**Background**
After a stroke many people can't open or close a hand by themselves. Home therapy moves the fingers slowly, many times a day. We sell a tabletop pump unit and need the soft robotic glove that goes with it: right hand, adult, put on by the wearer's other hand.

**Goals**
- Move each finger from straight to a fist: knuckle 90°, middle joint 100°, end joint 70°; thumb 60° and 80°. A full close takes 2.5 s.
- Closing torque at each of these joints: 0.22 N m from straight, and 0.14 N m at 180° of total curl (thumb: fully bent). Opening: 0.14 N m.
- Hold an exercise ball, 0.1 kg per digit.
- Any digit can rest while the others move.
- The palm in front of its heel stays free. No hard part touches the skin.

**Constraints**
- Hand: knuckles 25 mm apart; 40 mm between finger joints, but 20 mm on the little finger's middle bone; fingertips up to 20 mm wide and 15 mm thick; wrist 150 to 200 mm round.
- At most 30 mm above the backs of the fingers, and 250 g on the hand.
- Pump unit: one 8 mm socket, with a latch 3.5 mm inside its mouth, up to 1 m away. It gives +100 kPa and −60 kPa at 8 L/min, with relief at 150 kPa.
- Fastenings take a 30 N pull; controls on the hand take a 50 N push.
- 20,000 gloves a year. Works cost at most €35 without the pump unit.
- We are a rehabilitation-goods firm with sewing, bonding, machining and assembly. Our suppliers cast, print, turn, stamp, extrude, mould plastics and rubber, cut and form textiles, bend tube and stock pneumatic parts.

# The design

**What a finger asks of 100 kPa**

A finger closes through 90 + 100 + 70 = 260°. Whatever pushes along its back at a height h must lengthen by h times that angle. Height gives torque but costs stroke, and the brief allows 30 mm over the finger. Knuckles 25 mm apart limit the width to about 22 mm.

With the push 12.5 mm above the layer that keeps its length, 260° takes 12.5 × 4.54 = 57 mm. A torque of 0.22 N m then needs about 18 N, or 180 mm² at 100 kPa.

| Actuator | At the brief's limits | Result |
|---|---|---|
| Smooth silicone tube, 22 mm outside, 1 mm wall, 1 MPa | Air pushes with 31 N. Stretching a 126 mm tube by 57 mm takes π × 21 × 1 × 0.45 = 30 N | Nothing left for the finger; it also holds its mould while it cures |
| Air cylinders on the wrist with cords | A cord on the back can only open; closing needs a second one in the palm | The palm must stay free |
| Folded bellows over a strip | The folds open instead of the wall stretching; vacuum closes them again | Chosen |

**Folds that push and pull**

The bellows is 21 mm over its crests and 13 mm at its roots, with a 0.5 mm wall. The mean circle at mid-wall is 16.5 mm, or 214 mm². It pushes with 21.4 N at +100 kPa and pulls with 12.8 N at −60 kPa.

A long finger has 24 folds at 3.5 mm pitch. Each holds about 9.4 mm of wall, so 84 mm of folds store some 140 mm of stroke against the 57 mm needed.

The material is a soft LDPE grade with vinyl acetate, about 25 MPa. Blow moulding makes the body in seconds with its tip shut, which leaves one joint to seal: the inlet. A polyethylene nipple is spin-welded there.

**Keeping the thrust off the cloth**

The bellows needs a guide at every few folds and something that takes its thrust from end to end. Separate rings and caps would mean 32 pieces to sew on each glove, with the thrust in stretchy cloth. One TPU moulding per digit combines strip, bands, their shoulders and tip cap. That leaves five pieces, and the cost aim settles it.

- The strip is 22 × 2 mm and carries 21.4 / 44 = 0.49 MPa. At 12 MPa modulus it stretches 4.1%, about 3.4 mm over its thin lengths. An elastic loop on each finger's first bone holds it down.
- Bands stand at 20 mm pitch and are 6 mm long. The first is 9 mm, because it takes the thrust and houses the nipple's flange.
- The 12.6 mm bore grips a 13 mm neck, yet 21 mm crests must pass it in assembly. A window under the bore lengthens the opening's edge from 40 to about 56 mm. A 66 mm crest then asks for about 18% stretch on average instead of 67%.
- The bands top out 24 mm over the cloth, 25.5 mm over the skin.
- Each band's shoulders, 8 mm wide and 3 mm thick, reach over the folds to its neighbours' and top out 29 mm over the skin. They are moulded joined and slit apart with a knife, so they meet at straight without a gap.

Three lengths serve five digits: six cells for index, middle and ring finger, five for the little finger, four for the thumb.

**Torque through the stroke**

| State | Force × lever | Torque |
|---|---|---|
| Straight, closing | 21.4 N × 12.5 mm, less the estimated lean of the first band | 0.25 N m |
| 180°, long finger | (21.4 − 4.8 folds − 3 cloth) × 12.5 | 0.17 N m |
| 180°, little finger | (21.4 − 5.8 − 3) × 12.5 | 0.16 N m |
| 140°, thumb | (21.4 − 5.6 − 2.3) × 12.5 | 0.17 N m |
| Full fist, long finger | folds and cloth take more | about 0.12 N m |
| Opening | 12.8 × 12.5 | 0.16 N m |

The fold and cloth forces are estimates. Bending the strip takes another 12 × 22 × 2³ / 12 × 3.14 / 70 = 8 N mm at 180° on the little finger, which leaves it 0.15 N m. The little finger has five cells to give the same stroke, so its folds resist more. A bellows 1 mm smaller at crests and roots alike would leave it (18.9 − 5.4 − 3) × 12.5 = 131 N mm, short of the 0.14 N m. All digits share the larger folds, so the little finger needs no nipple or bands of its own.

For speed, 27 cells at 3.3 mL hold 89 mL. Filling them to 2 bar absolute and adding 55 mL of stroke takes about 200 mL of free air. Hose and distributor take another 20 mL, which makes 1.7 s at 8 L/min. Straight after vacuum it takes 65 mL more, or 2.1 s. A pump slows as pressure rises, so the 2.5 s needs a test.

**One socket, five digits**

The pump has one outlet, so the choice is made on the hand. Pinch clips would be cheap, but they wander on tubes that move with every fist. Five bought quarter-turn stopcocks stand in a row on a flat distributor instead. At 15 mm pitch a shut 10 mm lever clears the next valve's 9 mm barrel by 0.5 mm. The barrels stand on the distributor's base, which passes a 50 N push on to the wrist. The thumb's valve stands about 11 mm beyond the flat of the wrist, so a push there tips the distributor. Its base needs a foot on the wrist's rounded edge, still to be drawn and tested.

At the pump's relief pressure the chamber lifts off its base with 5.8 × 66.8 × 0.15 = 58 N, or 0.4 N per mm of weld.

A fist draws the tubes forward by an estimated 15 mm. The distributor therefore rides on an elastic sewn down only at its ends. One 6 × 4 mm hose, 1.3 m long, leaves to the rear under the buckle, and five 4 × 2.5 mm tubes go forward. There is no wiring.

**Cloth that lets go of a stiff hand**

A 1.5 mm neoprene tongue lies between each carrier and the finger. The fingertip pocket is 23 × 17 mm inside. The thumb sits on its own wing of cloth, which folds as the wearer swings the thumb.

A closed sleeve would have to be forced over a clenched hand. The cuff is sewn on along the little finger's side only, wraps the heel of the palm and hooks on behind the thumb. A 30 mm strap with a ladder-lock buckle tightens it. The worst bar carries two strands, 60 N over 32 mm: 240 N mm on a 4 mm bar is 38 MPa, against a yield of about 65 MPa for acetal.

**Pieces and processes at 20,000 a year**

| Pieces | Material | Process and what it asks |
|---|---|---|
| 5 carriers, 3 sizes | TPU | Injection moulded; strip, bands, shoulders and cap in one shot, in a tool that parts to both sides; a gang of knives then slits the shoulders apart |
| 5 bellows, 3 lengths | LDPE | Blow moulded; round, with even folds |
| 5 inlet nipples | HDPE | Injection moulded; hollow bung, weldable to the bellows |
| Distributor, base, hose barb | ABS | Injection moulded; all outlets face one way, so one slide forms five sockets |
| Buckle, hose plug | Acetal | Injection moulded; buckle parted through its bars |
| 2 hose boots | TPE | Injection moulded |
| Back panel, 5 tongues, 5 pockets | Fabric | Shaped over heated forms |
| Thumb wing, cuff, binding, hook patch, strap, buckle tab, elastic, 4 finger loops | Fabric | Die-cut flat |
| 5 stopcocks, relief valve, tubes, hose, O-ring | PC and acetal, TPU, rubber | Bought |

**Sewing first, air last**

1. Sew the thumb wing to the panel, then tongues, carriers, pockets and loops.
2. Sew on the cuff with its binding and hook patch.
3. Weld each nipple into its bellows and leak-test it. Spread the bands, draw the bellows in tip first and snap its bead into the cap.
4. Weld the distributor shut, sew it on its elastic, cement in the stopcocks, relief valve and hose barb, and sew the elastic's ends to the wrist.
5. Push on the tubes. Fit the buckle, strap, hose and plug.

No seam has to be unpicked to replace a leaking bellows. If its bead won't leave the cap, the old one is cut out.

**Check against the brief**

| Target | Verdict |
|---|---|
| Joint travel | To be tested; the stroke suffices, but only about 0.12 N m is left in a full fist |
| Close in 2.5 s | To be tested; 1.7 s at full flow, 2.1 s after vacuum |
| 0.22 N m from straight | To be tested; 0.25 estimated |
| 0.14 N m at 180° | To be tested; 0.15 estimated on the little finger, 0.16 on the others |
| 0.14 N m opening | To be tested; 0.16 calculated |
| 0.1 kg per digit | Met by calculation round a ball: at most 0.98 N × 96 mm = 0.09 N m at the knuckle, against 0.15 or more up to 180° |
| Any digit can rest | Met, one valve each, if shut with the pump vented. Shut under pressure, it keeps the digit bent; a stopcock that vents its digit has to be found |
| Free palm, soft contact | Palm met, the cuff crosses it about 80 mm behind the middle knuckle; soft contact missed, the hook patch stands up to 1.6 mm past the panel's edge and must move up |
| Fit to fingers | Fingertips met, 23 × 17 mm inside; joint spacing met, 40 and 20 mm; missed at the knuckles, which lie 27 to 29 mm apart instead of 25. The tongues must fan out from the knuckles, at angles to be worked out so that strips and pockets stay clear; fit to be tested |
| Wrist 150 to 200 mm | To be tested |
| 30 mm height | Met at rest, 29 mm to the top of the shoulders; how far the stretched strip lifts them under pressure has to be measured |
| 250 g | About 205 g estimated; to be weighed |
| Pump socket and distance | Met: 7.8 mm plug with O-ring and latch groove, 1.3 m hose |
| 30 N pull, 50 N push | Buckle bars met by calculation; seams, hook patch, strap grip, hose ends and valves to be tested, the thumb's valve once its foot is drawn |
| €35 | Not costed; one-piece carriers, blown bellows and bought valves serve it |
| Use many times a day | Not shown; we need the buyer's count of closings, then a cycling test of folds and strip |
| Put on by the other hand | To be tried with wearers |

Two weak spots remain. Without a stop at straight, vacuum would go on lifting the tip with 0.16 N m / 0.1 m = 1.6 N, which the wearer's joints would have to bear. So all bands have shoulders that reach over the folds and meet at straight, from the first band to the cap; beside the joints alone, they would only tilt their bands. How far the soft TPU gives, also while another joint stays bent, has to be tested. The bellows may also squirm sideways at an estimated 125 kPa. That is above working pressure but below the pump's relief, so it needs a test first. The distributor therefore has a small relief valve of its own, at some cost in money and grams. It starts to open at 110 kPa and has to pass the pump's 8 L/min before 125 kPa, which needs a test too.

I have yet to move the tongues' fan to the knuckles; in the model that follows it starts at the first bands, 30 mm behind them. Its release waits for that and for the other changes named above.

design.py (build123d, millimetres) builds the pieces and their assembly, and ends with product, the parts list, where each made piece names the folder of its shop programs. Its other words: bodies: what moves as one, the first standing still; joins: how the copies of a body hold; joints: a tree, each at 0 in the pose drawn; stops: copies that meet at the end of a range; springs: their two ends; cables: drawn only; order: each copy with the way it comes from, and how far; show: about six seconds of the product at work; stands: false if it is held, hung or bolted down; mounted: what a wall, door or bench holds; slings: cloth or cord fast to two bodies; in_place: wound, tied or threaded where it sits; yearly: how many are made in a year; spec: the ratings, loads, sizes and flows of such a product; drives: what moves each axis; tools: tool points with their payload. Part 1 of 2:

FILE: design.py
"""Pneumatic hand rehabilitation glove, right hand.

A bellows runs along the back of each digit, through the bands of a one-piece TPU carrier that is stitched to the cloth.
Pressure lengthens the bellows, the carrier's strip keeps its length, and the digit curls; vacuum draws it back. One hose from
the pump unit feeds a distributor on the wrist, and a hand valve for each digit lets it take part or shuts its air in.

The hand's frame: X toward the fingertips, Y toward the thumb, Z out of the back of the hand; the tongues' face is Z = 0.
"""

import functools
import math
from collections import Counter, namedtuple
from itertools import count

from build123d import *


CREST_D, ROOT_D, FOLDS = 21, 13, 4
FOLD_R = 0.3  # inside each bend
AXIS_H = 13.5  # of the bellows, over the fabric
BELLOWS_WALL = 0.5  # drawn even; the necks are blown out less and keep 0.7 or more, which stands the vacuum
BEAD_D, BEAD_X, BEAD_L = 16, 2.5, 4  # the bead by which the tip pulls its cap

# Carriers: TPU of 80 Shore A (E = 12 MPa)
STRIP_W, STRIP_T = 22, 2
BAND_W, BAND_L, BAND_EDGE, FOOT_R = 21, 6, 1.2, 0.5
BAND_BORE = ROOT_D - 0.4  # grips the neck; the folds on both sides carry the thrust
WINDOW_W, WINDOW_H, WINDOW_Z = 14, 5.4, 6.3  # a window under the bore lets the band open over the crests
CAP_L, CAP_TAPER, CAP_EDGE = 15, 1, 2.5
CAP_SOCKET = 12
ROOF_W, ROOF_T, ROOF_Z = 8, 3, 24.5  # the bands' shoulders over the folds, which meet at straight
ROOF_FOOT, ROOF_DEPTH, SLIT = 0.8 * BAND_L, 3.5, 0.1  # their foot in the band's top; a knife slits them apart, drawn a little open
LAND_T, HEEL_L = 2.6, 3  # the strip is thicker under each band; the first band takes the thrust, and is longer by its heel

# Digits. A cell runs from one band to the next.
PITCH = 20
CELLS = {"thumb": 4, "index": 6, "middle": 6, "ring": 6, "little": 5}
TWO_CURLED = {"index": (9, 0, 0), "middle": (9, 0, 0), "ring": (35, 61, 6), "little": (54, 41, 3)}
FINGERS = ["index", "middle", "ring", "little"]
FINGER_GAP = 25
THUMB_AT, THUMB_SPREAD, THUMB_LIFT, THUMB_ROLL = (-34, 64, -56), 13, 2, 33
ROOTS = {
    "thumb": Pos(THUMB_AT) * Rot(Z=THUMB_SPREAD) * Rot(Y=THUMB_LIFT) * Rot(X=-THUMB_ROLL),
    "index": Pos(-4, 1.5 * FINGER_GAP) * Rot(Z=6),
    "middle": Pos(8, 0.5 * FINGER_GAP) * Rot(Z=1),
    "ring": Pos(3, -0.5 * FINGER_GAP) * Rot(Z=-2),
    "little": Pos(4, -1.5 * FINGER_GAP) * Rot(Z=-10),
}
# The strip bends over each of the wearer's joints: so far from the first band, from straight, where the shoulders meet, to a full fist.
Pivot = namedtuple("Pivot", "name x back travel")
LONG_FINGER = [Pivot("knuckle", 1.5 * PITCH, 0, 90), Pivot("middle joint", 3.5 * PITCH, 0, 100), Pivot("end joint", 5.5 * PITCH, 0, 70)]
PIVOTS = {
    "thumb": [Pivot("knuckle", 1.5 * PITCH, 0, 60), Pivot("end joint", 3.5 * PITCH, 0, 80)],
    "index": LONG_FINGER,
    "middle": LONG_FINGER,
    "ring": LONG_FINGER,
    "little": [*LONG_FINGER[:2], LONG_FINGER[2]._replace(x=4.5 * PITCH)],
}
THUMB_SWING = [-10, 55]  # its wing folds along the side of the hand, as the wearer brings the thumb before the palm

# A digit's carrier, bellows and tongue are each one piece from one tool, with no splice or seam across the digit.
# They are listed bone by bone, the bellows cell by cell, only so that they can follow the joints;
Length = namedtuple("Length", "digit bone")  # alike on every digit that has it
ROOT, FIRST, MIDDLE, SHORT, TIP = Length("thumb", 0), Length("index", 1), Length("index", 2), Length("little", 2), Length("index", 3)
ROOT_CELL, PLAIN_CELL, TIP_CELL = (CELLS["thumb"], 0), (CELLS["little"], 1), (CELLS["index"], CELLS["index"] - 1)  # (of so many, which); alike in all sizes

# Finger cloth: thin neoprene with a knitted face. The tongues' knit gives across the digit only.
FINGER_T, TONGUE_W = 1.5, 23
TONGUE_TAIL = 8  # behind the first band
STALL_W, STALL_H, STALL_EDGE = 26, 20, 4
STALL_NOSE = 16  # from the cap's seat to the tip
STALL_L, SHORT_STALL_L = STALL_NOSE + 2.5 * PITCH, STALL_NOSE + 1.5 * PITCH  # on the long fingers; on thumb and little finger
SEAM_DEPTH, WELT, WELT_FLARE = 8, 0.7, 22
LOOP_W, LOOP_X, LOOP_LAP, LOOP_R = 15, 60, 5, 1.5  # the elastic band round each finger's first bone

# Panel, cuff and thumb wing: neoprene, the cuff with a looped face. Places along and below the back of the wrist are in its own frame.
FABRIC_T = 2
WRIST_X, WRIST_ANGLE, WRIST_BLEND = -20, 8, 8
Side = namedtuple("Side", "y flare hand_r wrist_r")  # of the panel: where it stands, how it widens forward, and how round its edge is
SIDES = {1: Side(48, 3, 10, 13), -1: Side(39.5, 15, 7, 16)}  # toward the thumb, and toward the little finger
PANEL_FRONT, PANEL_REAR, PANEL_DEPTH = 17, -91, 20  # in the hand's frame
ROUNDING = (15, -50)  # from where to where its edges grow rounder
FORM_ENDS = (-80, 48)  # of the form that shapes it
CUFF_DEPTH, CUFF_ROLL, CUFF_R, CUFF_REAR = 47, 10, 21, -70  # it is deeper on the thumb's side
CUFF_CORNER, CUFF_HEEL, CUFF_PALM, CUFF_THUMB = (47, 3), (31, -18), (4, -16), -27  # front edge: (x, z) at knuckle and heel, (x, y) on the palm, behind the thumb
SKIRT_Z, SKIRT_RISE, SKIRT_LEAN = -12, 11, 28  # beyond its seam it leans in beside the valves: the fold's height at the rear edge, its slope, and the lean
SKIRT_EDGE = [(CUFF_REAR, -2, 5), (-44, 12, 25), (-14, 12, 25), (12, -3, 30)]  # (x, z, corner radius)
TAPE_T, BINDING_W = 1, 7
HOOK_L, HOOK_W, HOOK_AT = 34, 12, (-47, -19)
FLAP_END = HOOK_AT[1] + HOOK_W / 2 + 1
WING_FOOT, WING_LAP = (-44, PANEL_FRONT), 8  # the thumb's wing is sewn along the panel's side
WING_R, WING_HEM = 14, 2  # its turn out to the thumb, and how far it stands past the tongue

# Strap and buckle, in the strap's own frame. The strap is straight webbing: it starts beside the little finger's valve,
# and winds slantwise back over the cuff to the buckle behind the distributor.
STRAP_W, STRAP_T, STRAP_X, STRAP_R = 30, 1, -59, 16
STRAP_LAP, TWO_PLY = 10, 2 * STRAP_T + 0.1  # a box-stitched end; two layers on each other
TAB_Y, TAB_R, TAB_LAP = -3, 3, 6  # where the buckle's tab rises from the panel, and its bar-tacked foot
TAIL_L, TAIL_START, TAIL_R = 90, 20, 80
TAIL_LEAVES, TAIL_TURN, TAIL_SKEW = 138, 35, 30
BUCKLE_Y, BUCKLE_Z, BUCKLE_TILT = 14.5, 20, 14
BUCKLE_L, BUCKLE_LIFT, BUCKLE_WALL, BUCKLE_R = 37, 20, 2.2, 16  # from the pinch rib to its nose, and to the end that is lifted
BUCKLE_NOSE, BUCKLE_WAIST, BUCKLE_END = (-10, 4), (-4, 7), (-4, 2)  # its rim below and above the bars
BUCKLE_SLOT, BAR_D, RIB_D, TOOTH = STRAP_W + 2, 4, 4.2, 0.3
LOCK_X, ANCHOR_X, RIB_DROP = 5.6, 13.5, 7  # the two bars, from the pinch rib; how far the rib reaches below them

# Air line
TUBE_D, TUBE_BORE, HOSE_D, HOSE_BORE = 4, 2.5, 6, 4
TUBE_BIAS = 1.25  # a branch tube's bend at the valve is the longer, so that both its bends are about as tight
THUMB_RUN = 8  # the thumb's tube runs straight so far from each shoulder, which gives its loop the slack for the thumb's swing
Barb = namedtuple("Barb", "bore tip crest stem length")
TUBE_BARB, HOSE_BARB = Barb(1.4, 2.6, 3.1, 2.7, 6.5), Barb(2.2, 3.8, 4.95, 4.4, 8)  # two ridges each, for 4 x 2.5 and 6 x 4 tube
FLANGE_T, NIPPLE_D, BUNG_D = 1.2, 17, ROOT_D - 2 * BELLOWS_WALL + 0.3  # the bung's oversize melts into the weld
SPIGOT_D, SPIGOT_L, SHOULDER_D = 5.4, 3.4, 7.6
LEAD_IN, DRAFT, PLAY, BOND_GAP = 0.3, 1.5, 0.2, 0.05
LUER_D, LUER_L, LUER_TAPER, LUER_IN = 4, 7.5, 0.06, 6  # Luer slip, ISO 80369-7: tip, length, taper, and how far it goes in
BARREL_D, BARREL_H, VALVE_FRONT, PLUG_D, PLUG_PORT = 9, 9, 5, 6, 1.8
HANDLE_L, HANDLE_W, HANDLE_H, STOP_H = 10, 3, 6, 1.5  # the lever, from the plug's axis
BOX_X, BOX_Y, BOX_L, BOX_W, BOX_H, BOX_WALL, BOX_R = -37, 16, 9, 70, 10.5, 1.6, 2.2
OUTLET_BOSS, INLET_BOSS, INLET_Y = 4.5, 2, -9.5
PORT_H, VALVE_PITCH = BARREL_H / 2, 15  # a shut lever clears its neighbour's stop rim
VENT_Y, VENT_D, VENT_L = 1.5 * VALVE_PITCH, 7, 8  # the relief valve, upright on the distributor and clear of the buckle
DIRECTOR_W, DIRECTOR_H = 0.6, 0.3  # the energy director on the distributor's rim, which melts until the rim lies on the base
PLATE_T, STITCH_D, STITCH_L, STITCH_ROWS = 1.8, 1.2, 3.4, 7
ELASTIC_L, ELASTIC_W, ELASTIC_X = 46, 28, -34
BOOT_L, BOOT_D, BOOT_TIP_D, BOOT_TIGHT = 11, 8.4, 7.2, 0.6
BOOT_GAP = 1  # shows that the hose is pushed home
COUPLING_D, COUPLING_L, GRIP_D, GRIP_L = 8, 12, 12, 2.5
ORING_BORE, ORING_CORD, ORING_X, LATCH_X = 5.5, 1.5, -8.5, -3.5
GROOVE_D, GROOVE_W = 5.6, 2  # squeezes the O-ring by 20%, and is filled to 74%

# Output. The pressure acts on the folds' mean circle with 21 N. Cap and first band lead that thrust into the strip, at 0.49 MPa:
# against a stiff finger it grows by 3.4 mm, and the loop on the first bone keeps it down. The strip is tacked on along its edges, between the bands.
# The bellows lies 12.5 mm above the strip's middle, so a curl of 180 degrees draws it out by 39 mm, where the folds keep 4.8 N, and the little finger's 5.8 N.
# The finger's back then grows by 30 mm, which come from the pocket's spare, the skin and the panel's stretch, taken as 3 N.
# That leaves 0.25 N m from straight, the rated 0.16 or more at 180 degrees and 0.12 in a full fist; vacuum opens with 0.16.
PRESSURE, RELIEF, STROKE_SECONDS = 0.1, 0.15, 2.5  # MPa
RATED, PEAK = 0.16, 0.25  # N m

HAND_RISE, HAND_Z = 10, 150
HAND = Pos(0, 0, HAND_Z) * Plane((0, 0, 0), (0, -1, 0), (0, 0, -1)).location * Rot(Y=HAND_RISE)
WRIST = Pos(WRIST_X, 0, -FINGER_T) * Rot(Y=WRIST_ANGLE)
BOX = WRIST * Pos(BOX_X, BOX_Y, TAPE_T + PLATE_T)
STRAP = WRIST * Pos(STRAP_X, 0)
BUCKLE = STRAP * Pos(0, BUCKLE_Y, BUCKLE_Z) * Rot(Z=-90) * Rot(Y=-BUCKLE_TILT)
OUTLETS = {digit: Pos(BOX_L / 2 + OUTLET_BOSS, (2 - k) * VALVE_PITCH, PORT_H) for k, digit in enumerate(CELLS)}
INLET = Pos(-BOX_L / 2 - INLET_BOSS, INLET_Y, PORT_H) * Rot(Z=180)
VENT = Pos(0, VENT_Y, BOX_H + OUTLET_BOSS) * Rot(Y=-90)
VALVE_NECK = BARREL_D / 2 + LUER_L - LUER_IN
VALVES = {digit: BOX * outlet * Pos(VALVE_NECK, 0) for digit, outlet in OUTLETS.items()}
NIPPLES = {digit: root * Pos(-BAND_L / 2, 0, AXIS_H) * Rot(Z=180) for digit, root in ROOTS.items()}
HOSE_END = (12, 76)  # where it hangs
COUPLING = HAND.inverse() * Pos(*HOSE_END, COUPLING_L) * Rot(Y=-90)
HOSE_SEATS = [BOX * INLET * Pos(FLANGE_T, 0), COUPLING * Pos(GRIP_L, 0)]


def square_to(place):
    return Plane(place * Plane.YZ.location)


def starts(digit):
    """Where each of a digit's lengths has its zero: at the first band, then at each joint."""
    return [0] + [pivot.x for pivot in PIVOTS[digit]]


def over_bone(whole, length, zero=None):
    """What lies over one bone, seen from that length's zero."""
    ends = starts(length.digit)[length.bone:]
    with BuildPart() as part:
        with Locations((zero or Pos(ends[0], 0)).inverse()):
            add(whole)
        if length.bone:
            split(bisect_by=Plane.YZ)
        if ends[1:]:
            split(bisect_by=Plane.YZ.offset(ends[1] - ends[0]), keep=Keep.BOTTOM)
    return part.part


# ---- Carriers: strip, bands, shoulders and cap are one injection moulding, in three sizes

def arch(inset=0, foot=LAND_T):
    with BuildSketch() as outline:
        with Locations((0, AXIS_H - inset)):
            Circle(BAND_W / 2 - inset)
            Rectangle(BAND_W - 2 * inset, AXIS_H - inset - foot, align=(Align.CENTER, Align.MAX))
    return outline.sketch


def window():
    with BuildSketch() as outline:
        with Locations((0, WINDOW_Z)):
            RectangleRounded(WINDOW_W, WINDOW_H, BAND_EDGE)
    return outline.sketch


def keyhole():
    with BuildSketch() as outline:
        with Locations((0, AXIS_H)):
            Circle(BAND_BORE / 2)
        add(window())
        fillet(vertices().sort_by_distance((0, WINDOW_Z + WINDOW_H / 2, 0))[:2], FOOT_R)
    return outline.sketch


def band(length=BAND_L):
    with BuildPart() as part:
        with BuildSketch(Plane.YZ.offset(BAND_L / 2)):
            add(arch())
            add(keyhole(), mode=Mode.SUBTRACT)
        extrude(amount=-length)
        ends = part.faces().filter_by(Axis.X)
        fillet([e for face in ends for e in face.outer_wire().edges() if e.center().Z > 2 * LAND_T], BAND_EDGE)
    return part.part


def nipple_seat(length=HEEL_L):
    """The room in the first band's heel for the inlet nipple's flange"""
    with BuildPart() as room:
        with BuildSketch(Plane.YZ.offset(-BAND_L / 2)):
            with Locations((0, AXIS_H)):
                Circle(NIPPLE_D / 2 + PLAY)
        extrude(amount=-length)
    return room.part


def bead(neck, wall=0.0):
    """The tip's bead, as (x from the cap's seat, radius): steep behind, with a lead-in in front."""
    crest = BEAD_D / 2 - wall
    return [(BEAD_X + 0.8 * wall, neck), (BEAD_X + LEAD_IN + 0.8 * wall, crest), (BEAD_X + BEAD_L / 2 - wall / 3, crest), (BEAD_X + BEAD_L - wall, BAND_BORE / 2 - wall / 3)]


def cap_socket():
    mouth, floor, bore = -BAND_L / 2, CAP_SOCKET - BAND_L / 2, BAND_BORE / 2
    with BuildPart() as room:
        with BuildSketch(Plane.XY.offset(AXIS_H)):
            profile = [(mouth, 0), (mouth, bore), *bead(bore), (floor, bore), (floor, 0)]
            Polygon(*profile[::-1], align=None)
        revolve(axis=Axis((0, 0, AXIS_H), (1, 0, 0)))
        with BuildSketch(Plane.YZ.offset(mouth)):
            add(window())
        extrude(amount=CAP_SOCKET)
    return room.part


def cap():
    rear, socket = Plane.YZ.offset(-BAND_L / 2), cap_socket()
    with BuildPart() as part:
        for plane, inset in ((rear, 0), (rear.offset(CAP_L), CAP_TAPER)):
            with BuildSketch(plane):
                add(arch(inset, foot=0))
        loft(ruled=True)
        for end, radius in ((-1, CAP_EDGE), (0, BAND_EDGE)):
            fillet([e for e in part.edges().group_by(Axis.X)[end] if e.center().Z > 2 * LAND_T], radius)
        add(socket, mode=Mode.SUBTRACT)
    return part.part


@functools.cache
def carrier(cells):
    last, anchor, upright, end = cells * PITCH, band(BAND_L + HEEL_L), band(), cap()
    seat = nipple_seat()
    with BuildPart() as part:
        with BuildSketch():
            with Locations((-BAND_L / 2 - HEEL_L, 0)):
                RectangleRounded(HEEL_L + last + BAND_L / 2, STRIP_W, CAP_EDGE, align=(Align.MIN, Align.CENTER))
                RectangleRounded(HEEL_L + BAND_L, STRIP_W, LEAD_IN, align=(Align.MIN, Align.CENTER))
        extrude(amount=LAND_T)
        with BuildSketch(Plane.XZ):
            with Locations((last / 2, STRIP_T + LAND_T)), GridLocations(PITCH, 0, cells, 1):
                RectangleRounded(PITCH - BAND_L, 2 * LAND_T, FOOT_R)
        extrude(amount=STRIP_W, both=True, mode=Mode.SUBTRACT)
        for k in range(cells + 1):
            with Locations((k * PITCH, 0)):
                add(end if k == cells else upright if k else anchor)
        with BuildSketch(Plane.XZ):
            with Locations((last / 2, ROOF_Z + ROOF_T)):
                Rectangle(last + ROOF_FOOT, ROOF_T + ROOF_DEPTH, align=(Align.CENTER, Align.MAX))
            with Locations((last / 2, ROOF_Z - ROOF_DEPTH)), GridLocations(PITCH, 0, cells, 1):
                RectangleRounded(PITCH - ROOF_FOOT, 2 * ROOF_DEPTH, FOOT_R, mode=Mode.SUBTRACT)
            with Locations((last / 2, ROOF_Z + ROOF_T)), GridLocations(PITCH, 0, cells, 1):
                Rectangle(SLIT, 4 * ROOF_T, mode=Mode.SUBTRACT)
        extrude(amount=ROOF_W / 2, both=True)
        add(seat, mode=Mode.SUBTRACT)
    return part.part


def carrier_over(length):
    return over_bone(carrier(CELLS[length.digit]), length)


def make_carrier_root():
    return carrier_over(ROOT)


def make_carrier_span():
    return carrier_over(FIRST)


def make_carrier_short_span():
    return carrier_over(SHORT)


def make_carrier_tip():
    return carrier_over(TIP)


# ---- Bellows: one seamless blow moulding for each digit, from the inlet neck to the shut tip

def folds(cells, wall=0.0, past=0.0):
    """The corrugated body, or with a wall the room inside it; its neck may run past the inlet."""
    step, neck = (PITCH - BAND_L) / FOLDS, ROOT_D / 2 - wall
    root_r, crest_r = FOLD_R + wall, FOLD_R + BELLOWS_WALL - wall
    low, high = ROOT_D / 2 + FOLD_R, CREST_D / 2 - FOLD_R - BELLOWS_WALL  # the bends' centres
    flank = math.atan2(high - low, step / 2) + math.asin((root_r + crest_r) / math.hypot(high - low, step / 2))
    sin, cos, inlet = math.sin(flank), math.cos(flank), -BAND_L / 2 - past
    with BuildPart() as body:
        with BuildSketch():
            with BuildLine():
                run = [(inlet, 0), (inlet, neck)]
                for cell in range(cells):
                    x = cell * PITCH + BAND_L / 2
                    Polyline(*run, (x, neck))
                    for _ in range(FOLDS):
                        rise = RadiusArc((x, neck), (x + root_r * sin, low - root_r * cos), -root_r)
                        crest = RadiusArc(*[(x + step / 2 + way * crest_r * sin, high + crest_r * cos) for way in (-1, 1)], crest_r)
                        x += step
                        fall = RadiusArc((x - root_r * sin, low - root_r * cos), (x, neck), -root_r)
                        Line(rise @ 1, crest @ 0)
                        Line(crest @ 1, fall @ 0)
                    run = [(x, neck)]
                tip = [(cells * PITCH + x, radius) for x, radius in bead(neck, wall)]
                Polyline(*run, *tip, (tip[-1][0], 0), (inlet, 0))
            make_face()
            fillet([vertices().sort_by_distance((*corner, 0))[0] for corner in tip[1:]], 2 * BELLOWS_WALL - wall)
        revolve(axis=Axis.X)
    return body.part


@functools.cache
def bellows(cells):
    outside, inside = folds(cells), folds(cells, BELLOWS_WALL)
    with BuildPart() as part:
        add(outside)
        add(inside, mode=Mode.SUBTRACT)
    return part.part


def bellows_cell(cells, k):
    whole = bellows(cells)
    with BuildPart() as part:
        with Locations((-k * PITCH, 0)):
            add(whole)
        if k:
            split(bisect_by=Plane.YZ)
        if k < cells - 1:
            split(bisect_by=Plane.YZ.offset(PITCH), keep=Keep.BOTTOM)
    return part.part


def make_root_bellows():
    return bellows_cell(*ROOT_CELL)


def make_straight_bellows():
    return bellows_cell(*PLAIN_CELL)


def make_tip_bellows():
    return bellows_cell(*TIP_CELL)


# ---- Fingers. One tongue runs from the back of the hand to the tip, where it is cupped; the domed pocket meets it in a raised seam.

def nose(digit):
    return CELLS[digit] * PITCH + STALL_NOSE


def seam(digit, x):
    """The seam's plane, so far from the first band. It leaves the tongue's inner face at a long stall's mouth, and dips toward the tip."""
    mouth = nose(digit) - STALL_L
    return Pos(mouth, 0, -FINGER_T) * Rot(Y=math.degrees(math.atan2(SEAM_DEPTH - FINGER_T, STALL_L))) * Pos(x - mouth, 0)


def capsule(digit, wall, spread=0.0):
    with BuildPart() as body:
        with BuildSketch(Plane.XY.offset(-wall)):
            with Locations((nose(digit) + spread - wall, 0)):
                SlotOverall(nose(digit) + 2 * STALL_W - 2 * wall, STALL_W + 2 * (spread - wall), align=(Align.MAX, Align.CENTER))
        extrude(amount=2 * wall - STALL_H)
        fillet(body.edges().group_by(Axis.Z)[0], STALL_W / 2 - 0.5 - wall)
        fillet(body.edges().group_by(Axis.Z)[-1], STALL_EDGE - wall)
    return body.part


@functools.cache
def finger(digit, wall=0.0):
    """The clothed digit, or with a wall the room inside. It flares toward the seam."""
    plain, wide = capsule(digit, wall), capsule(digit, wall + 0.1, 2 * WELT)
    with BuildPart() as body:
        with BuildSketch(Plane(seam(digit, nose(digit) + WELT - wall))):
            SlotOverall(STALL_L + STALL_W - 2 * wall, STALL_W + 2 * (WELT - wall), align=(Align.MAX, Align.CENTER))
        extrude(amount=STALL_EDGE, both=True, taper=WELT_FLARE)
        add(wide, mode=Mode.INTERSECT)
        add(plain)
    return body.part


def tongue_zero(length):
    """Along a stall the tongue is trimmed at the seam, behind it at its own inner face."""
    x = starts(length.digit)[length.bone]
    return seam(length.digit, x) if x >= nose(length.digit) - STALL_L else Pos(x, 0, -FINGER_T)


def tongue_over(length, width=2 * STALL_W):
    sleeve = over_bone(finger(length.digit) - finger(length.digit, FINGER_T), length, tongue_zero(length))
    with BuildPart() as part:
        add(sleeve)
        with Locations((-TONGUE_TAIL, 0)):
            Box(STALL_L, width, STALL_H, align=(Align.MIN, Align.CENTER, Align.MIN), mode=Mode.INTERSECT)
    return part.part


def make_tongue_root():
    return tongue_over(ROOT, TONGUE_W)


def make_tongue_first_span():
    return tongue_over(FIRST, TONGUE_W)


def make_tongue_span():
    return tongue_over(MIDDLE)


def make_tongue_short_span():
    return tongue_over(SHORT)


def make_tongue_tip():
    return tongue_over(TIP)


def mouth(digit):
    return seam(digit, nose(digit) - (STALL_L if PIVOTS[digit] is LONG_FINGER else SHORT_STALL_L))


def pocket(digit):
    outside, inside = finger(digit), finger(digit, FINGER_T)
    with BuildPart() as part:
        with Locations(mouth(digit).inverse()):
            add(outside)
            add(inside, mode=Mode.SUBTRACT)
        split(bisect_by=Plane.XY, keep=Keep.BOTTOM)
        split(bisect_by=Plane.YZ)
    return part.part


def make_pocket():
    return pocket("index")


def make_short_pocket():
    return pocket("little")


# ---- Back panel: stretched over a hand form, it is level under the carriers and rounds off to the sides and the wrist

def half_width(sign, x):
    return SIDES[sign].y + x * math.tan(math.radians(SIDES[sign].flare))


def edge_radius(sign, x):
    share = min(max((x - ROUNDING[0]) / (ROUNDING[1] - ROUNDING[0]), 0), 1)
    return SIDES[sign].hand_r + (SIDES[sign].wrist_r - SIDES[sign].hand_r) * (1 - math.cos(math.pi * share)) / 2


def crown(x):
    """How high the back of the hand stands over that of the wrist."""
    run = x if x > WRIST_BLEND else max(x + WRIST_BLEND, 0) ** 2 / (4 * WRIST_BLEND)
    return run * math.tan(math.radians(WRIST_ANGLE))


def hand_form(wall=0.0):
    with BuildPart() as body:
        for bay in range(*FORM_ENDS, WRIST_BLEND):
            for x in (bay, bay + WRIST_BLEND / 2, bay + WRIST_BLEND):
                with BuildSketch(square_to(WRIST * Pos(x, 0))):
                    with Locations((wall - half_width(-1, x), crown(x) - wall)):
                        Rectangle(half_width(1, x) + half_width(-1, x) - 2 * wall, CUFF_DEPTH + crown(x), align=(Align.MIN, Align.MAX))
                    for sign in SIDES:
                        fillet(vertices().sort_by(Axis((0, 0, 0), (sign, 1, 0)))[-1], edge_radius(sign, x) - wall)
            loft()
    return body.part


def make_back_panel():
    outside, inside = hand_form(), hand_form(FABRIC_T)
    with BuildPart() as part:
        with Locations((PANEL_REAR, 0, -PANEL_DEPTH)):
            Box(PANEL_FRONT - PANEL_REAR, 3 * CUFF_DEPTH, CUFF_DEPTH, align=(Align.MIN, Align.CENTER, Align.MIN))
        add(outside, mode=Mode.INTERSECT)
        add(inside, mode=Mode.SUBTRACT)
    return part.part


# ---- The other cloth is cut flat and laid round the hand.
# A bend starts at a line in the flat (its place, X across the line); a positive angle turns toward the flat's +Z.
Bend = namedtuple("Bend", "line angle radius")
# outline: (x, y, corner radius) in the flat; wings: chains of bends, from the base outward; place: where the base lies.
Pattern = namedtuple("Pattern", "outline thickness wings base place")


def k_factor(bend, thickness):
    return 0.38 if bend.radius <= thickness else 0.43 if bend.radius <= 3 * thickness else 0.5


def allowance(bend, thickness):
    return math.radians(abs(bend.angle)) * (bend.radius + k_factor(bend, thickness) * thickness)


def turned(bend, thickness, share=1.0):
    """Where the flat comes to lie, that share of the way round a bend."""
    centre = bend.radius + thickness if bend.angle > 0 else -bend.radius
    turn = Pos(0, 0, centre) * Rot(Y=-share * bend.angle) * Pos(-share * allowance(bend, thickness), 0, -centre)
    return bend.line * turn * bend.line.inverse()


def drape(place, heading, faces, thickness):
    """Lays cloth from a place on to one plane after another; faces: (plane, inside radius, negative to turn toward -Z).
    Gives the bends, and where the flat lies on each plane."""
    bends, places, way = [], [place], Vector(heading)
    for plane, radius in faces:
        goal = Plane(places[-1].inverse() * plane.location)
        centre = radius + thickness if radius > 0 else radius
        slope = Vector(goal.z_dir.X, goal.z_dir.Y)
        start = slope * ((centre * (1 - goal.z_dir.Z) + goal.origin.dot(goal.z_dir)) / slope.length ** 2)
        way = slope.normalized() * math.copysign(1, slope.dot(way))
        sense = math.copysign(1, radius)
        angle = math.degrees(math.atan2(-sense * goal.z_dir.dot(way), goal.z_dir.Z)) % 360
        bends.append(Bend(Plane(start, way, (0, 0, 1)).location, sense * angle, abs(radius)))
        places.append(places[-1] * turned(bends[-1], thickness))
    return bends, places


def flat(place, spot, radius=0):
    """A spot on the hand as a corner in the flat."""
    point = (place.inverse() * spot).position
    return point.X, point.Y, radius


def blank(outline):
    with BuildSketch() as sketch:
        with BuildLine():
            Polyline(*[corner[:2] for corner in outline], close=True)
        make_face()
        for x, y, radius in outline:
            if radius:
                fillet(sketch.vertices().sort_by_distance((x, y, 0))[0], radius)
    return sketch.sketch


def span(sheet, bend, x):
    """From where to where a blank reaches along a bend, x beyond the bend's start."""
    cut = sheet.intersect(bend.line * Edge.make_line((x, -1000), (x, 1000)))
    ends = [(bend.line.inverse() * Pos(vertex)).position.Y for vertex in cut.vertices()]
    return min(ends), max(ends)


def laid(sheet, thickness, wings):
    """The flat and the rolled stretches of a blank, each in its place."""
    stretches = []
    for bend, *further in filter(None, wings):
        width = allowance(bend, thickness)
        sections = []
        for share in [k / 10 for k in range(11)]:
            low, high = span(sheet, bend, share * width)
            corners = [(share * width, y, z) for y, z in ((low, 0), (high, 0), (high, thickness), (low, thickness))]
            sections.append(turned(bend, thickness, share) * bend.line * Wire.make_polygon(corners))
        rest = split(sheet, square_to(bend.line).offset(width), mode=Mode.PRIVATE)
        sheet = split(sheet, square_to(bend.line), Keep.BOTTOM, mode=Mode.PRIVATE)
        stretches += [Solid.make_loft(sections)] + [turned(bend, thickness) * s for s in laid(rest, thickness, [further])]
    return [Solid.extrude(sheet.face(), (0, 0, thickness))] + stretches


def cloth(pattern):
    base, *stretches = laid(blank(pattern.outline), pattern.thickness, pattern.wings)
    with BuildPart() as part:
        with Locations(pattern.place):
            add(base.fuse(*stretches, glue=True, tol=1e-4) if stretches else base)
    return part.part


def side(sign, out=0.0):
    """The panel's thumb side (1) or little-finger side (-1), facing outward; X runs forward along it."""
    return Plane(WRIST * Pos(0, sign * SIDES[sign].y) * Rot(Z=sign * SIDES[sign].flare) * Rot(X=-sign * 90)).offset(out)


def palm(out=0.0):
    return Plane(WRIST * Pos(0, 0, FABRIC_T - CUFF_DEPTH) * Rot(X=180 - CUFF_ROLL)).offset(out)


def skirt(out=0.0):
    return Plane(side(-1).location * Pos(CUFF_REAR, SKIRT_Z) * Rot(Z=SKIRT_RISE) * Rot(X=-SKIRT_LEAN)).offset(out)


def on_side(sign, x, z):
    """A spot on the side of the hand, by its place along and above the back of the wrist."""
    return WRIST * Pos(x, sign * half_width(sign, x), z)


def beside(line, distance):
    """The corners of a line that runs so far to the left of another."""
    ways = [(Vector(b[:2]) - Vector(a[:2])).normalized() for a, b in zip(line, line[1:])]
    corners = []
    for (x, y, radius), before, after in zip(line, ways[:1] + ways, ways + ways[-1:]):
        mitre = (before + after) * (distance / (1 + before.dot(after)))
        corners.append((x - mitre.Y, y + mitre.X, radius and radius - distance * math.copysign(1, before.cross(after).Z)))
    return corners


def thumb_wing_pattern():
    """Carries the panel's side on over the web of the hand, and turns out under the root of the thumb's tongue."""
    wall, thumb = side(1).location, ROOTS["thumb"] * Pos(0, 0, -FINGER_T - FABRIC_T)
    bends, (_, back) = drape(wall, (0, 1), [(Plane(thumb), WING_R)], FABRIC_T)
    (rear, front), reach, edge = WING_FOOT, PIVOTS["thumb"][0].x - STALL_EDGE, TONGUE_W / 2 + WING_HEM
    outline = [
        *[flat(wall, Pos(x, SIDES[1].y, WING_LAP - PANEL_DEPTH), 4) for x in WING_FOOT],
        flat(wall, Pos(front, SIDES[1].y, -PANEL_DEPTH - FABRIC_T), 15),
        flat(back, thumb * Pos(reach, -edge - WING_HEM), 40),
        flat(back, thumb * Pos(reach, edge), 6),
        flat(back, thumb * Pos(-TONGUE_TAIL - 2 * WING_HEM, edge), 9),
    ]
    return Pattern(outline, FABRIC_T, [bends], flat(wall, Pos((rear + front) / 2, SIDES[1].y, -PANEL_DEPTH))[:2], wall)


def make_thumb_wing():
    return cloth(thumb_wing_pattern())


def finger_loop_pattern():
    """Woven elastic round the finger. Both ends turn in under the tongue and are stitched to it"""
    half, top = TONGUE_W / 2, -FINGER_T - TAPE_T
    legs = [Plane(Pos(0, sign * half) * Rot(X=-sign * 90)) for sign in (1, -1)]
    under = Bend(Pos(0, STALL_H - TAPE_T - half) * Rot(Z=90), -180, half)
    near, (_, near_lap) = drape(legs[0].location, (0, -1), [(Plane.XY.offset(top), -LOOP_R)], TAPE_T)
    far, (_, far_lap) = drape(legs[0].location * turned(under, TAPE_T), (0, 1), [(Plane.XY.offset(top), -LOOP_R)], TAPE_T)
    end = half - LOOP_R - LOOP_LAP
    outline = [flat(lap, Pos(way * sign * LOOP_W / 2, sign * end, top)) for lap, sign in ((near_lap, 1), (far_lap, -1)) for way in (-1, 1)]
    return Pattern(outline, TAPE_T, [near, [under, *far]], (0, STALL_H / 3), legs[0].location)


def make_finger_loop():
    return cloth(finger_loop_pattern())


# ---- Cuff and strap. The cuff is sewn on along the little finger's side, wraps the heel of the hand, and hooks on behind the thumb.

def round_wrist(out, thickness):
    """Cloth that lies so far outside the cuff's inner face: its bends to both sides, and where it lies on the little-finger side and the thumb side."""
    across = palm(out).location
    ulnar, (_, wall, _) = drape(across, (0, 1), [(side(-1, out), -CUFF_R - out), (skirt(out), -SIDES[-1].wrist_r - out)], thickness)
    radial, (_, flap) = drape(across, (0, -1), [(side(1, TAPE_T + out), -CUFF_R - out)], thickness)
    return ulnar, radial, wall, flap


def cuff_front(wall, flap):
    return [flat(wall, on_side(-1, *CUFF_CORNER)), flat(wall, on_side(-1, *CUFF_HEEL), 60), (CUFF_PALM[0], -CUFF_PALM[1], 60),
            (CUFF_THUMB, CUFF_R - SIDES[1].y, 40), flat(flap, on_side(1, CUFF_THUMB, FLAP_END))]


def cuff_pattern():
    ulnar, radial, wall, flap = round_wrist(0, FABRIC_T)
    outline = [
        *cuff_front(wall, flap),
        flat(flap, on_side(1, STRAP_X - STRAP_W / 2, FLAP_END), 6),
        (CUFF_REAR + FABRIC_T, 0, 100),
        *[flat(wall, on_side(-1, x, z), radius) for x, z, radius in SKIRT_EDGE],
    ]
    return Pattern(outline[::-1], FABRIC_T, [ulnar, radial], (BOX_X, -BOX_Y), palm().location)


def make_cuff():
    return cloth(cuff_pattern())


def binding_pattern():
    ulnar, radial, *places = round_wrist(FABRIC_T, TAPE_T)
    edge = cuff_front(*places)[::-1]
    middle = beside(edge, BINDING_W / 2)
    base = (Vector(middle[2][:2]) + Vector(middle[1][:2])) / 2
    return Pattern(edge + beside(edge, BINDING_W)[::-1], TAPE_T, [ulnar[:1], radial], (base.X, base.Y), palm(FABRIC_T).location)


def make_binding():
    return cloth(binding_pattern())


def patch_pattern(length, width):
    outline = [(x * length / 2, y * width / 2, 4) for x, y in ((-1, -1), (1, -1), (1, 1), (-1, 1))]
    return Pattern(outline, TAPE_T, [], (0, 0), Location())


def make_hook_patch():
    return cloth(patch_pattern(HOOK_L, HOOK_W))


def make_elastic():
    """Carries the distributor and is sewn down only at its ends: it gives the 15 mm by which a fist draws the tubes forward"""
    return cloth(patch_pattern(ELASTIC_L, ELASTIC_W))


def tangent(a, b):
    """The strap's underside between two things that it wraps, each (y, z, radius) in its frame; a negative radius lies on its face."""
    way = math.atan2(b[1] - a[1], b[0] - a[0]) + math.asin((b[2] - a[2]) / math.dist(a[:2], b[:2]))
    return Plane(STRAP * Pos(0, a[0], a[1]) * Rot(X=math.degrees(way)) * Pos(0, 0, a[2]))


def on_buckle(x, z, radius):
    """One of the buckle's bars, as (y, z, radius) in the strap's frame."""
    centre = (STRAP.inverse() * BUCKLE * Pos(x, 0, z)).position
    return centre.Y, centre.Z, radius


def beyond(bend, length):
    """Where a webbing ends that runs on so far after its last bend."""
    line = Plane(bend.line * Pos(allowance(bend, STRAP_T), 0))
    return line.origin.dot(line.x_dir) / line.x_dir.Y + math.copysign(length, line.x_dir.Y)


def webbing(start, end, tip_r=0):
    return [(-STRAP_W / 2, start, tip_r), (STRAP_W / 2, start, tip_r), (STRAP_W / 2, end, 0), (-STRAP_W / 2, end, 0)]


def strap_pattern():
    """One end is sewn on the cuff. The other goes round the wrist, under the pinch rib, round the lock bar
    and back under the rib, where the loaded strand presses it: the harder the pull, the harder the grip."""
    round_cuff, bar = -CUFF_R - FABRIC_T, BAR_D / 2
    turn = (half_width(1, STRAP_X) + TAPE_T + FABRIC_T - STRAP_R, FLAP_END + FABRIC_T, STRAP_R)
    lock, rib, foot = on_buckle(LOCK_X, 0, -bar - STRAP_T), on_buckle(0, 0, RIB_D / 2), on_buckle(0, -RIB_DROP, bar)
    pinch = (*foot[:2], -bar - TWO_PLY)
    base, leaving = tangent(pinch, turn).location, Plane(STRAP * Pos(0, *rib[:2]) * Rot(X=TAIL_LEAVES - 180) * Pos(0, 0, rib[2]))
    fixed, _ = drape(base, (0, 1), [(side(1, TAPE_T + FABRIC_T), -STRAP_R), (palm(FABRIC_T), round_cuff), (side(-1, FABRIC_T), round_cuff),
                                    (skirt(FABRIC_T), -SIDES[-1].wrist_r - FABRIC_T)], STRAP_T)
    free, _ = drape(base, (0, -1), [(tangent(lock, pinch), -pinch[2] - STRAP_T), (tangent(foot, lock), bar), (tangent(rib, foot), -bar), (leaving, -rib[2])], STRAP_T)
    tail = beyond(free[-1], 0)
    free.append(Bend(Pos(0, tail - TAIL_START) * Rot(Z=-90 - TAIL_SKEW), TAIL_TURN, TAIL_R))
    return Pattern(webbing(tail - TAIL_L, beyond(fixed[-1], STRAP_LAP), 6), STRAP_T, [fixed, free], (0, STRAP_R / 4), base)


def make_strap():
    return cloth(strap_pattern())


def buckle_tab_pattern():
    """Webbing folded round the anchor bar; both ends are stitched on the panel"""
    foot, anchor = (TAB_Y, TAB_R + STRAP_T), on_buckle(ANCHOR_X, 0, -BAR_D / 2 - STRAP_T)
    inner, upper_ply = foot[1] - TWO_PLY, Plane(STRAP * Pos(0, 0, TWO_PLY) * Rot(X=180))
    bends, _ = drape(STRAP, (0, 1), [(tangent((*foot, -foot[1]), anchor), TAB_R), (tangent(anchor, (*foot, inner)), BAR_D / 2), (upper_ply, -inner)], STRAP_T)
    return Pattern(webbing(TAB_Y - TAB_LAP, beyond(bends[-1], TAB_LAP)), STRAP_T, [bends], (0, TAB_Y - TAB_LAP / 2), STRAP)


def make_buckle_tab():
    return cloth(buckle_tab_pattern())


def make_buckle():
    """A ladder lock: pinch rib, lock bar and anchor bar in a bowed, round-nosed rim. Lifting the rim's low end lets the strap run."""
    stations = [(-BUCKLE_LIFT - 1, BUCKLE_END), ((BUCKLE_L - BUCKLE_LIFT) / 2, BUCKLE_WAIST), (BUCKLE_L + 1, BUCKLE_NOSE)]
    with BuildPart() as part:
        with BuildSketch():
            with Locations((stations[1][0], 0)):
                RectangleRounded(BUCKLE_L + BUCKLE_LIFT, BUCKLE_SLOT + 2 * BUCKLE_WALL, BUCKLE_R)
        extrude(amount=BUCKLE_R, both=True, taper=DRAFT)
        with BuildSketch():
            with Locations((stations[1][0], 0)):
                RectangleRounded(BUCKLE_L + BUCKLE_LIFT - 2 * BUCKLE_WALL, BUCKLE_SLOT, BUCKLE_R - BUCKLE_WALL)
        extrude(amount=BUCKLE_R, both=True, taper=-DRAFT, mode=Mode.SUBTRACT)
        with BuildSketch(Plane.XZ):
            with BuildLine():
                lower, upper = [ThreePointArc(*[(x, rim[k]) for x, rim in stations], mode=Mode.PRIVATE) for k in (0, 1)]
                add([lower, upper])
                Line(lower @ 0, upper @ 0)
                Line(lower @ 1, upper @ 1)
            make_face()
        extrude(amount=BUCKLE_SLOT, both=True, mode=Mode.INTERSECT)
        fillet([edge for face in part.faces() if face.inner_wires() for edge in face.edges()], BUCKLE_WALL / 3)
        with BuildSketch(Plane.XZ):
            Circle(RIB_D / 2)
            Polygon((-BAR_D / 2, -RIB_DROP), (BAR_D / 2, -RIB_DROP), (RIB_D / 2, 0), (-RIB_D / 2, 0), align=None)
            with Locations((0, -RIB_DROP), (LOCK_X, 0), (ANCHOR_X, 0)):
                Circle(BAR_D / 2)
            with Locations((0, TOOTH - RIB_DROP - BAR_D / 2), (LOCK_X, BAR_D / 2 - TOOTH)):
                RegularPolygon(2 * TOOTH, 4)  # ridges that bite into the weave
        extrude(amount=(BUCKLE_SLOT + BUCKLE_WALL) / 2, both=True)
    return part.part


# ---- Air line

def barb_profile(barb, x):
    """From the shoulder at x out to the tip, as (x, radius)."""
    ridges = [(x + share * barb.length, diameter / 2) for share in (0.25, 0.6) for diameter in (barb.stem, barb.crest)]
    return [(x, barb.stem / 2), *ridges, (x + barb.length, barb.tip / 2), (x + barb.length, barb.bore / 2)]


def spigot_profile(bore, diameter, length, x=0.0):
    """From the bore at the chamfered end up to the shoulder at x."""
    return [(x - length, bore / 2), (x - length, diameter / 2 - LEAD_IN), (x - length + LEAD_IN, diameter / 2), (x, diameter / 2)]


def fitting(profile):
    with BuildPart() as part:
        with BuildSketch():
            Polygon(*profile[::-1], align=None)
        revolve(axis=Axis.X)
    return part.part


def make_inlet_nipple():
    """A stiff, hollow bung, spin-welded into the bellows' first neck. Under vacuum its flange bears on the rear band"""
    hollow, lean = BUNG_D - 2 * FLANGE_T, BAND_L * math.tan(math.radians(DRAFT))
    return fitting([*spigot_profile(hollow, BUNG_D, BAND_L), (0.1, NIPPLE_D / 2), (FLANGE_T - 0.2, NIPPLE_D / 2), *barb_profile(TUBE_BARB, FLANGE_T),
                    (0, TUBE_BARB.bore / 2 + lean / 2), (0, hollow / 2 - lean)])


def make_hose_barb():
    return fitting([*spigot_profile(HOSE_BARB.bore + 0.3, SPIGOT_D - BOND_GAP, SPIGOT_L), (0, SHOULDER_D / 2), (FLANGE_T, SHOULDER_D / 2), *barb_profile(HOSE_BARB, FLANGE_T)])


def make_hose_boot():
    """Squeezes the hose on its barb and keeps it from kinking behind it"""
    bore = HOSE_D - BOOT_TIGHT
    return fitting([(0, bore / 2 + 0.12), (0, BOOT_D / 2), (BOOT_L, BOOT_TIP_D / 2), (BOOT_L, bore / 2)])


def make_hose_plug():
    """Goes into the pump unit's socket: a groove for the O-ring, and one for the socket's latch"""
    radius, floor = (COUPLING_D - PLAY) / 2, GROOVE_D / 2
    grooves = [corner for x in (ORING_X, LATCH_X) for corner in ((x - GROOVE_W / 2, radius), (x - GROOVE_W / 2, floor), (x + GROOVE_W / 2, floor), (x + GROOVE_W / 2, radius))]
    nose = spigot_profile(HOSE_BARB.bore + 1, 2 * radius, COUPLING_L)
    return fitting([*nose[:3], *grooves, nose[3], (0.1, GRIP_D / 2), (GRIP_L - 0.1, GRIP_D / 2), *barb_profile(HOSE_BARB, GRIP_L), (GRIP_L, HOSE_BARB.bore / 2 + 0.1)])


def make_valve_body():
    """A bought quarter-turn stopcock: a male Luer behind, a barb in front, and a rim that stops the lever both ways"""
    rear, front, luer = -BARREL_D / 2 - LUER_L, VALVE_FRONT + TUBE_BARB.length, (LUER_D + LUER_TAPER * LUER_L) / 2
    arms = fitting([(rear, 0), (rear, LUER_D / 2), (-BARREL_D / 2, luer), (VALVE_FRONT, luer), *barb_profile(TUBE_BARB, VALVE_FRONT), (front, 0)])
    with BuildPart() as part:
        Cylinder(BARREL_D / 2, BARREL_H)
        add(arms)
        with BuildSketch(Plane.XY.offset(BARREL_H / 2)):
            Circle(BARREL_D / 2)
            with Locations((-HANDLE_W / 2, -HANDLE_W / 2)):
                Rectangle(BARREL_D, BARREL_D, align=Align.MIN, mode=Mode.SUBTRACT)
        extrude(amount=STOP_H)
        Hole(PLUG_D / 2)
        with Locations(Plane.YZ):
            Hole(TUBE_BARB.bore / 2)
    return part.part


def make_valve_plug():
    """The stopcock's greased plug. Its lever lies along the port, and stands above distributor and tubes"""
    with BuildPart() as part:
        with Locations((0, 0, STOP_H)):
            Cylinder((PLUG_D - BOND_GAP) / 2, BARREL_H + STOP_H)
        with BuildSketch(Plane.XY.offset(BARREL_H / 2 + PLAY)):
            with Locations(((HANDLE_L - HANDLE_W / 2) / 2, 0)):
                SlotOverall(HANDLE_L + HANDLE_W / 2, HANDLE_W)
        extrude(amount=HANDLE_H)
        fillet(part.edges().group_by(Axis.Z)[-1], HANDLE_W / 4)
        with Locations(Plane.YZ):
            Hole(PLUG_PORT / 2)
    return part.part


def make_relief_valve():
    """A bought relief valve, drawn shut: a male Luer below, and the spring's housing above"""
    bore, luer = TUBE_BARB.bore / 2, (LUER_D + LUER_TAPER * LUER_L) / 2
    return fitting([(-LUER_L, bore), (-LUER_L, LUER_D / 2), (0, luer), (0, VENT_D / 2), (VENT_L - LEAD_IN, VENT_D / 2),
                    (VENT_L, VENT_D / 2 - LEAD_IN), (VENT_L, 0), (0, 0), (0, bore)])


def chamber(wall=0.0):
    with BuildPart() as body:
        with BuildSketch():
            Rectangle(BOX_L - 2 * wall, BOX_W - 2 * wall)
        extrude(amount=BOX_H - wall, taper=DRAFT)
        fillet(body.edges().filter_by_position(Axis.Z, 1, BOX_H + 1), BOX_R - wall)
    return body.part


def socket(port):
    """The room for a valve's Luer, or at the inlet for the hose barb's spigot, with a lead-in."""
    mouth, taper, boss = (SPIGOT_D, 0, INLET_BOSS) if port is INLET else (LUER_D + LUER_TAPER * LUER_IN + BOND_GAP, LUER_TAPER, OUTLET_BOSS)
    depth = boss + BOX_WALL + 2 * LEAD_IN
    return port * fitting([(-depth, 0), (-depth, (mouth - taper * depth) / 2), (-LEAD_IN, (mouth - taper * LEAD_IN) / 2), (0, mouth / 2 + LEAD_IN), (0, 0)])


def energy_director():
    """A ridge all round the middle of the rim, drawn as moulded"""
    with BuildPart() as ridge:
        with BuildSketch(Plane.XZ):
            with Locations(((BOX_L - BOX_WALL) / 2, 0)):
                Polygon((0, -DIRECTOR_H), (DIRECTOR_W / 2, 0), (-DIRECTOR_W / 2, 0), align=None)
        with BuildSketch(mode=Mode.PRIVATE) as rim:
            RectangleRounded(BOX_L - BOX_WALL, BOX_W - BOX_WALL, BOX_R - BOX_WALL / 2)
        sweep(path=rim.wire())
    return ridge.part


def make_distributor():
    """The inlet and the five outlets, each in a boss that runs down to the base; the relief valve's boss stands on top"""
    ports, ridge = [INLET, *OUTLETS.values()], energy_director()
    outside, inside, rooms = chamber(), chamber(BOX_WALL), [socket(port) for port in [*ports, VENT]]
    foot = -BOX_WALL - OUTLET_BOSS
    boss = VENT * fitting([(foot, 0), (foot, SHOULDER_D / 2), (0, SHOULDER_D / 2 - PLAY), (0, 0)])
    with BuildPart() as part:
        add([outside, ridge, boss])
        for port in ports:
            with BuildSketch(square_to(port)):
                with Locations((0, -PORT_H)):
                    Trapezoid(SHOULDER_D, PORT_H + SHOULDER_D / 2 - PLAY, 90 - DRAFT, align=(Align.CENTER, Align.MIN))
                fillet(vertices().group_by(Axis.Y)[-1], SHOULDER_D / 2 - 2 * PLAY)
            extrude(amount=-BOX_WALL - (INLET_BOSS if port is INLET else OUTLET_BOSS))
        add([inside, *rooms], mode=Mode.SUBTRACT)
    return part.part


def make_distributor_base():
    """Shuts the chamber, which its rib locates for welding. The valves stand on it, which sets them upright
    and takes a finger's push; it is tacked on between them"""
    stand = OUTLET_BOSS + VALVE_NECK + BARREL_D / 2
    with BuildPart() as part:
        with BuildSketch():
            with Locations((-BOX_L / 2 - INLET_BOSS, 0)):
                RectangleRounded(INLET_BOSS + BOX_L + stand, BOX_W + 2 * LEAD_IN, BOX_R + LEAD_IN, align=(Align.MIN, Align.CENTER))
        extrude(amount=-PLATE_T, taper=DRAFT)
        with BuildSketch():
            RectangleRounded(BOX_L - 2 * BOX_WALL - PLAY, BOX_W - 2 * BOX_WALL - PLAY, PLATE_T)
            offset(amount=-FLANGE_T - PLAY, mode=Mode.SUBTRACT)
        extrude(amount=PLATE_T)
        chamfer(part.faces().sort_by(Axis.Z)[-1].outer_wire().edges(), LEAD_IN)
        with Locations((BOX_L / 2 + stand - STITCH_ROWS, 0)), GridLocations(STITCH_ROWS, VALVE_PITCH, 2, len(OUTLETS) - 1), GridLocations(0, STITCH_L, 1, 2):
            Hole(STITCH_D / 2)
    return part.part


def tube(start, end, grip, diameter, bore, bias=1):
    """From the shoulder of one barb to that of another, in two arcs that meet in a tangent; each barb points along its place's X."""
    a, b = Plane(start), Plane(end)
    leaves, arrives = a.origin + a.x_dir * grip, b.origin + b.x_dir * grip
    chord, bow = arrives - leaves, a.x_dir + b.x_dir
    along = chord.dot(a.x_dir - b.x_dir * bias)
    reach = chord.length ** 2 / (along + math.copysign(math.hypot(along, math.sqrt(bias) * bow.length * chord.length), along))
    middle = (arrives + (leaves + bow * reach) * bias) / (1 + bias)
    with BuildPart() as part:
        with BuildLine():
            Line(a.origin, leaves)
            first = TangentArc(leaves, middle, tangent=a.x_dir)
            TangentArc(middle, arrives, tangent=first % 1)
            Line(arrives, b.origin)
        with BuildSketch(square_to(start)):
            Circle(diameter / 2)
            Circle(bore / 2, mode=Mode.SUBTRACT)
        sweep()
    return part.part


def make_branch_tube(digit):
    grip = 0.9 * TUBE_BARB.length if digit in FINGERS else THUMB_RUN
    return tube(NIPPLES[digit] * Pos(FLANGE_T, 0), VALVES[digit] * Pos(VALVE_FRONT, 0), grip, TUBE_D, TUBE_BORE, TUBE_BIAS)


def make_hose():
    # The 1.3 m hose is drawn much shortened, in one piece
    return tube(*HOSE_SEATS, BOOT_GAP + BOOT_L, HOSE_D, HOSE_BORE)


def make_o_ring():
    with BuildPart() as part:
        Torus((ORING_BORE + ORING_CORD) / 2, ORING_CORD / 2)
    return part.part


def band_at(digit, k):
    return HAND * ROOTS[digit] * Pos(k * PITCH, 0)


def kind(length, cloth=False):
    """The listed length that this one is a copy of."""
    ends = starts(length.digit)[length.bone:]
    if not length.bone or not ends[1:]:
        return "tip" if length.bone else "root"
    if cloth and ends[0] < nose(length.digit) - STALL_L:
        return "first span"
    return "span" if ends[1] - ends[0] > PITCH else "short span"


LENGTHS = [Length(digit, bone) for digit in CELLS for bone in range(len(starts(digit)))]
ON_AXIS = Pos(0, 0, AXIS_H)


def strips(name):
    return [band_at(digit, 0) * Pos(starts(digit)[bone], 0) for digit, bone in LENGTHS if kind(Length(digit, bone)) == name]


def tongues(name):
    return [band_at(length.digit, 0) * tongue_zero(length) for length in LENGTHS if kind(length, cloth=True) == name]


def copies(piece, places, shift=Location()):
    return [place * shift * piece for place in places]

if __name__ == "__main__":
    assembly = Compound(children=[
        HAND * make_back_panel(),  # Back panel-1
        HAND * make_thumb_wing(),  # Thumb wing-1
        HAND * make_cuff(),  # Cuff-1
        HAND * make_binding(),  # Binding-1
        HAND * side(1).location * Pos(HOOK_AT[0], -HOOK_AT[1]) * make_hook_patch(),  # Hook patch-1
        HAND * make_strap(),  # Strap-1
        HAND * make_buckle_tab(),  # Buckle tab-1
        HAND * BUCKLE * make_buckle(),  # Buckle-1
        *copies(make_tongue_root(), tongues("root")),  # Tongue root
        *copies(make_tongue_first_span(), tongues("first span")),  # Tongue first span
        *copies(make_tongue_span(), tongues("span")),  # Tongue span
        *copies(make_tongue_short_span(), tongues("short span")),  # Tongue short span
        *copies(make_tongue_tip(), tongues("tip")),  # Tongue tip
        *copies(make_pocket(), [band_at(digit, 0) * mouth(digit) for digit in FINGERS[:3]]),  # Pocket
        *copies(make_short_pocket(), [band_at(digit, 0) * mouth(digit) for digit in ("thumb", "little")]),  # Short pocket
        *copies(make_finger_loop(), [band_at(digit, 0) for digit in FINGERS], Pos(LOOP_X, 0)),  # Finger loop
        *copies(make_carrier_root(), strips("root")),  # Carrier root
        *copies(make_carrier_span(), strips("span")),  # Carrier span
        *copies(make_carrier_short_span(), strips("short span")),  # Carrier short span
        *copies(make_carrier_tip(), strips("tip")),  # Carrier tip
        *copies(make_root_bellows(), [band_at(digit, 0) for digit in CELLS], ON_AXIS),  # Root bellows
        *copies(make_straight_bellows(), [band_at(digit, k) for digit in CELLS for k in range(1, CELLS[digit] - 1)], ON_AXIS),  # Straight bellows
        *copies(make_tip_bellows(), [band_at(digit, CELLS[digit] - 1) for digit in CELLS], ON_AXIS),  # Tip bellows
        *copies(make_inlet_nipple(), [HAND * place for place in NIPPLES.values()]),  # Inlet nipple
        HAND * WRIST * Pos(ELASTIC_X, BOX_Y) * make_elastic(),  # Elastic-1
        HAND * BOX * make_distributor_base(),  # Distributor base-1
        HAND * BOX * make_distributor(),  # Distributor-1
        HAND * BOX * VENT * Pos(LUER_L - LUER_IN, 0) * make_relief_valve(),  # Relief valve-1
        *copies(make_valve_body(), [HAND * place for place in VALVES.values()]),  # Valve body
        *copies(make_valve_plug(), [HAND * place for place in VALVES.values()]),  # Valve plug
        HAND * make_branch_tube("thumb"),  # Thumb tube-1
        HAND * make_branch_tube("index"),  # Index tube-1
        HAND * make_branch_tube("middle"),  # Middle tube-1
        HAND * make_branch_tube("ring"),  # Ring tube-1
        HAND * make_branch_tube("little"),  # Little tube-1
        HAND * BOX * INLET * make_hose_barb(),  # Hose barb-1
        HAND * make_hose(),  # Hose-1
        *copies(make_hose_boot(), [HAND * place for place in HOSE_SEATS], Pos(BOOT_GAP, 0)),  # Hose boot
        HAND * COUPLING * make_hose_plug(),  # Hose plug-1
        HAND * COUPLING * Pos(ORING_X, 0) * Rot(Y=90) * make_o_ring(),  # O-ring-1
    ])

# ---- The product


def listed(whole):
    """Each digit's copies of its carrier or tongue, from the hand out."""
    seen, names = Counter(), {digit: [] for digit in CELLS}
    for length in LENGTHS:
        name = f"{whole} {kind(length, cloth=whole == 'Tongue')}"
        seen[name] += 1
        names[length.digit].append(f"{name}-{seen[name]}")
    return names


CARRIERS, TONGUES = listed("Carrier"), listed("Tongue")
plain_cells = count(1)
BELLOWS = {digit: [f"Root bellows-{number}", *[f"Straight bellows-{next(plain_cells)}" for _ in range(cells - 2)], f"Tip bellows-{number}"]
           for number, (digit, cells) in enumerate(CELLS.items(), 1)}
POCKETS = {"thumb": "Short pocket-1", "index": "Pocket-1", "middle": "Pocket-2", "ring": "Pocket-3", "little": "Short pocket-2"}


def point(place):
    return [round(v, 3) for v in place.position]


def toward(place, x=0, y=0, z=0):
    return [round(v, 5) for v in (place * Pos(x, y, z)).position - place.position]


def made(material, finish, *groups, **more):
    names = [copy.split("-")[0] for group in groups for copy in group]
    return {name: {"folder": name.lower().replace(" ", "_"), "material": material, "finish": finish, **more} for name in names}


def put(copy, way, travel=30):
    return {"put": [copy], "from": way, "travel": travel}


BLACK = "#1b1b1e plastic"
STOPCOCK = "one-way stopcock valve 3 bar, male Luer slip to 2.5 mm barb, 10 mm lever"
pieces = {
    # Panel, wing, cuff, tongues and pockets are knit-faced neoprene; binding, hook patch, elastics and strap are nylon
    **made("fabric", "#2c2b2e fabric", ["Back panel", "Thumb wing", "Cuff", "Binding"], *TONGUES.values(), POCKETS.values()),
    **made("fabric", "#151517 fabric", ["Finger loop", "Hook patch", "Elastic", "Strap", "Buckle tab"]),
    **made("TPU", "#3028e0 rubber", *CARRIERS.values()),
    **made("LDPE", "#19191b plastic", *BELLOWS.values(), flexible=True),
    **made("TPE", "#19191b rubber", ["Hose boot"]),
    **made("HDPE", BLACK, ["Inlet nipple"]),
    **made("ABS", BLACK, ["Distributor", "Distributor base", "Hose barb"]),
    **made("acetal (POM)", BLACK, ["Buckle", "Hose plug"]),
    "Valve body": {"bought": STOPCOCK, "material": "PC", "finish": BLACK},
    "Valve plug": {"bought": STOPCOCK, "material": "acetal (POM)", "finish": BLACK},
    "Relief valve": {"bought": "miniature relief valve, opens at 1.1 bar, passes 8 L/min below 1.25 bar, male Luer slip", "material": "PC", "finish": BLACK},
    **{f"{digit.title()} tube": {"bought": "soft polyurethane tube 4 x 2.5", "material": "TPU", "finish": "black rubber", "tube": TUBE_D} for digit in CELLS},
    "Hose": {"bought": "soft polyurethane hose 6 x 4", "material": "TPU", "finish": "black rubber", "tube": HOSE_D},
    "O-ring": {"bought": f"ORING {ORING_BORE}x{ORING_CORD}"},
}

WRIST_BACK = toward(HAND * WRIST, z=1)
bodies = {"hand": ["Back panel-1", "Cuff-1"], "thumb metacarpal": ["Thumb wing-1"]}
stops, springs, drives, tools, flows, fist = [], [], [], [], [], {}
# No air works this fold and there is no pin: the thumb's wing and tube give to the wearer's hand
joints = [{"name": "thumb root", "type": "hinge", "on": "hand", "moves": "thumb metacarpal", "at": point(HAND * Pos(WRIST_X, SIDES[1].y + FABRIC_T / 2, -PANEL_DEPTH - FABRIC_T)),
           "axis": toward(HAND * Rot(Z=SIDES[1].flare), x=-1), "range": THUMB_SWING, "flexes": "Thumb tube-1"}]
slings = [["Thumb wing-1", "hand", "thumb metacarpal"]]
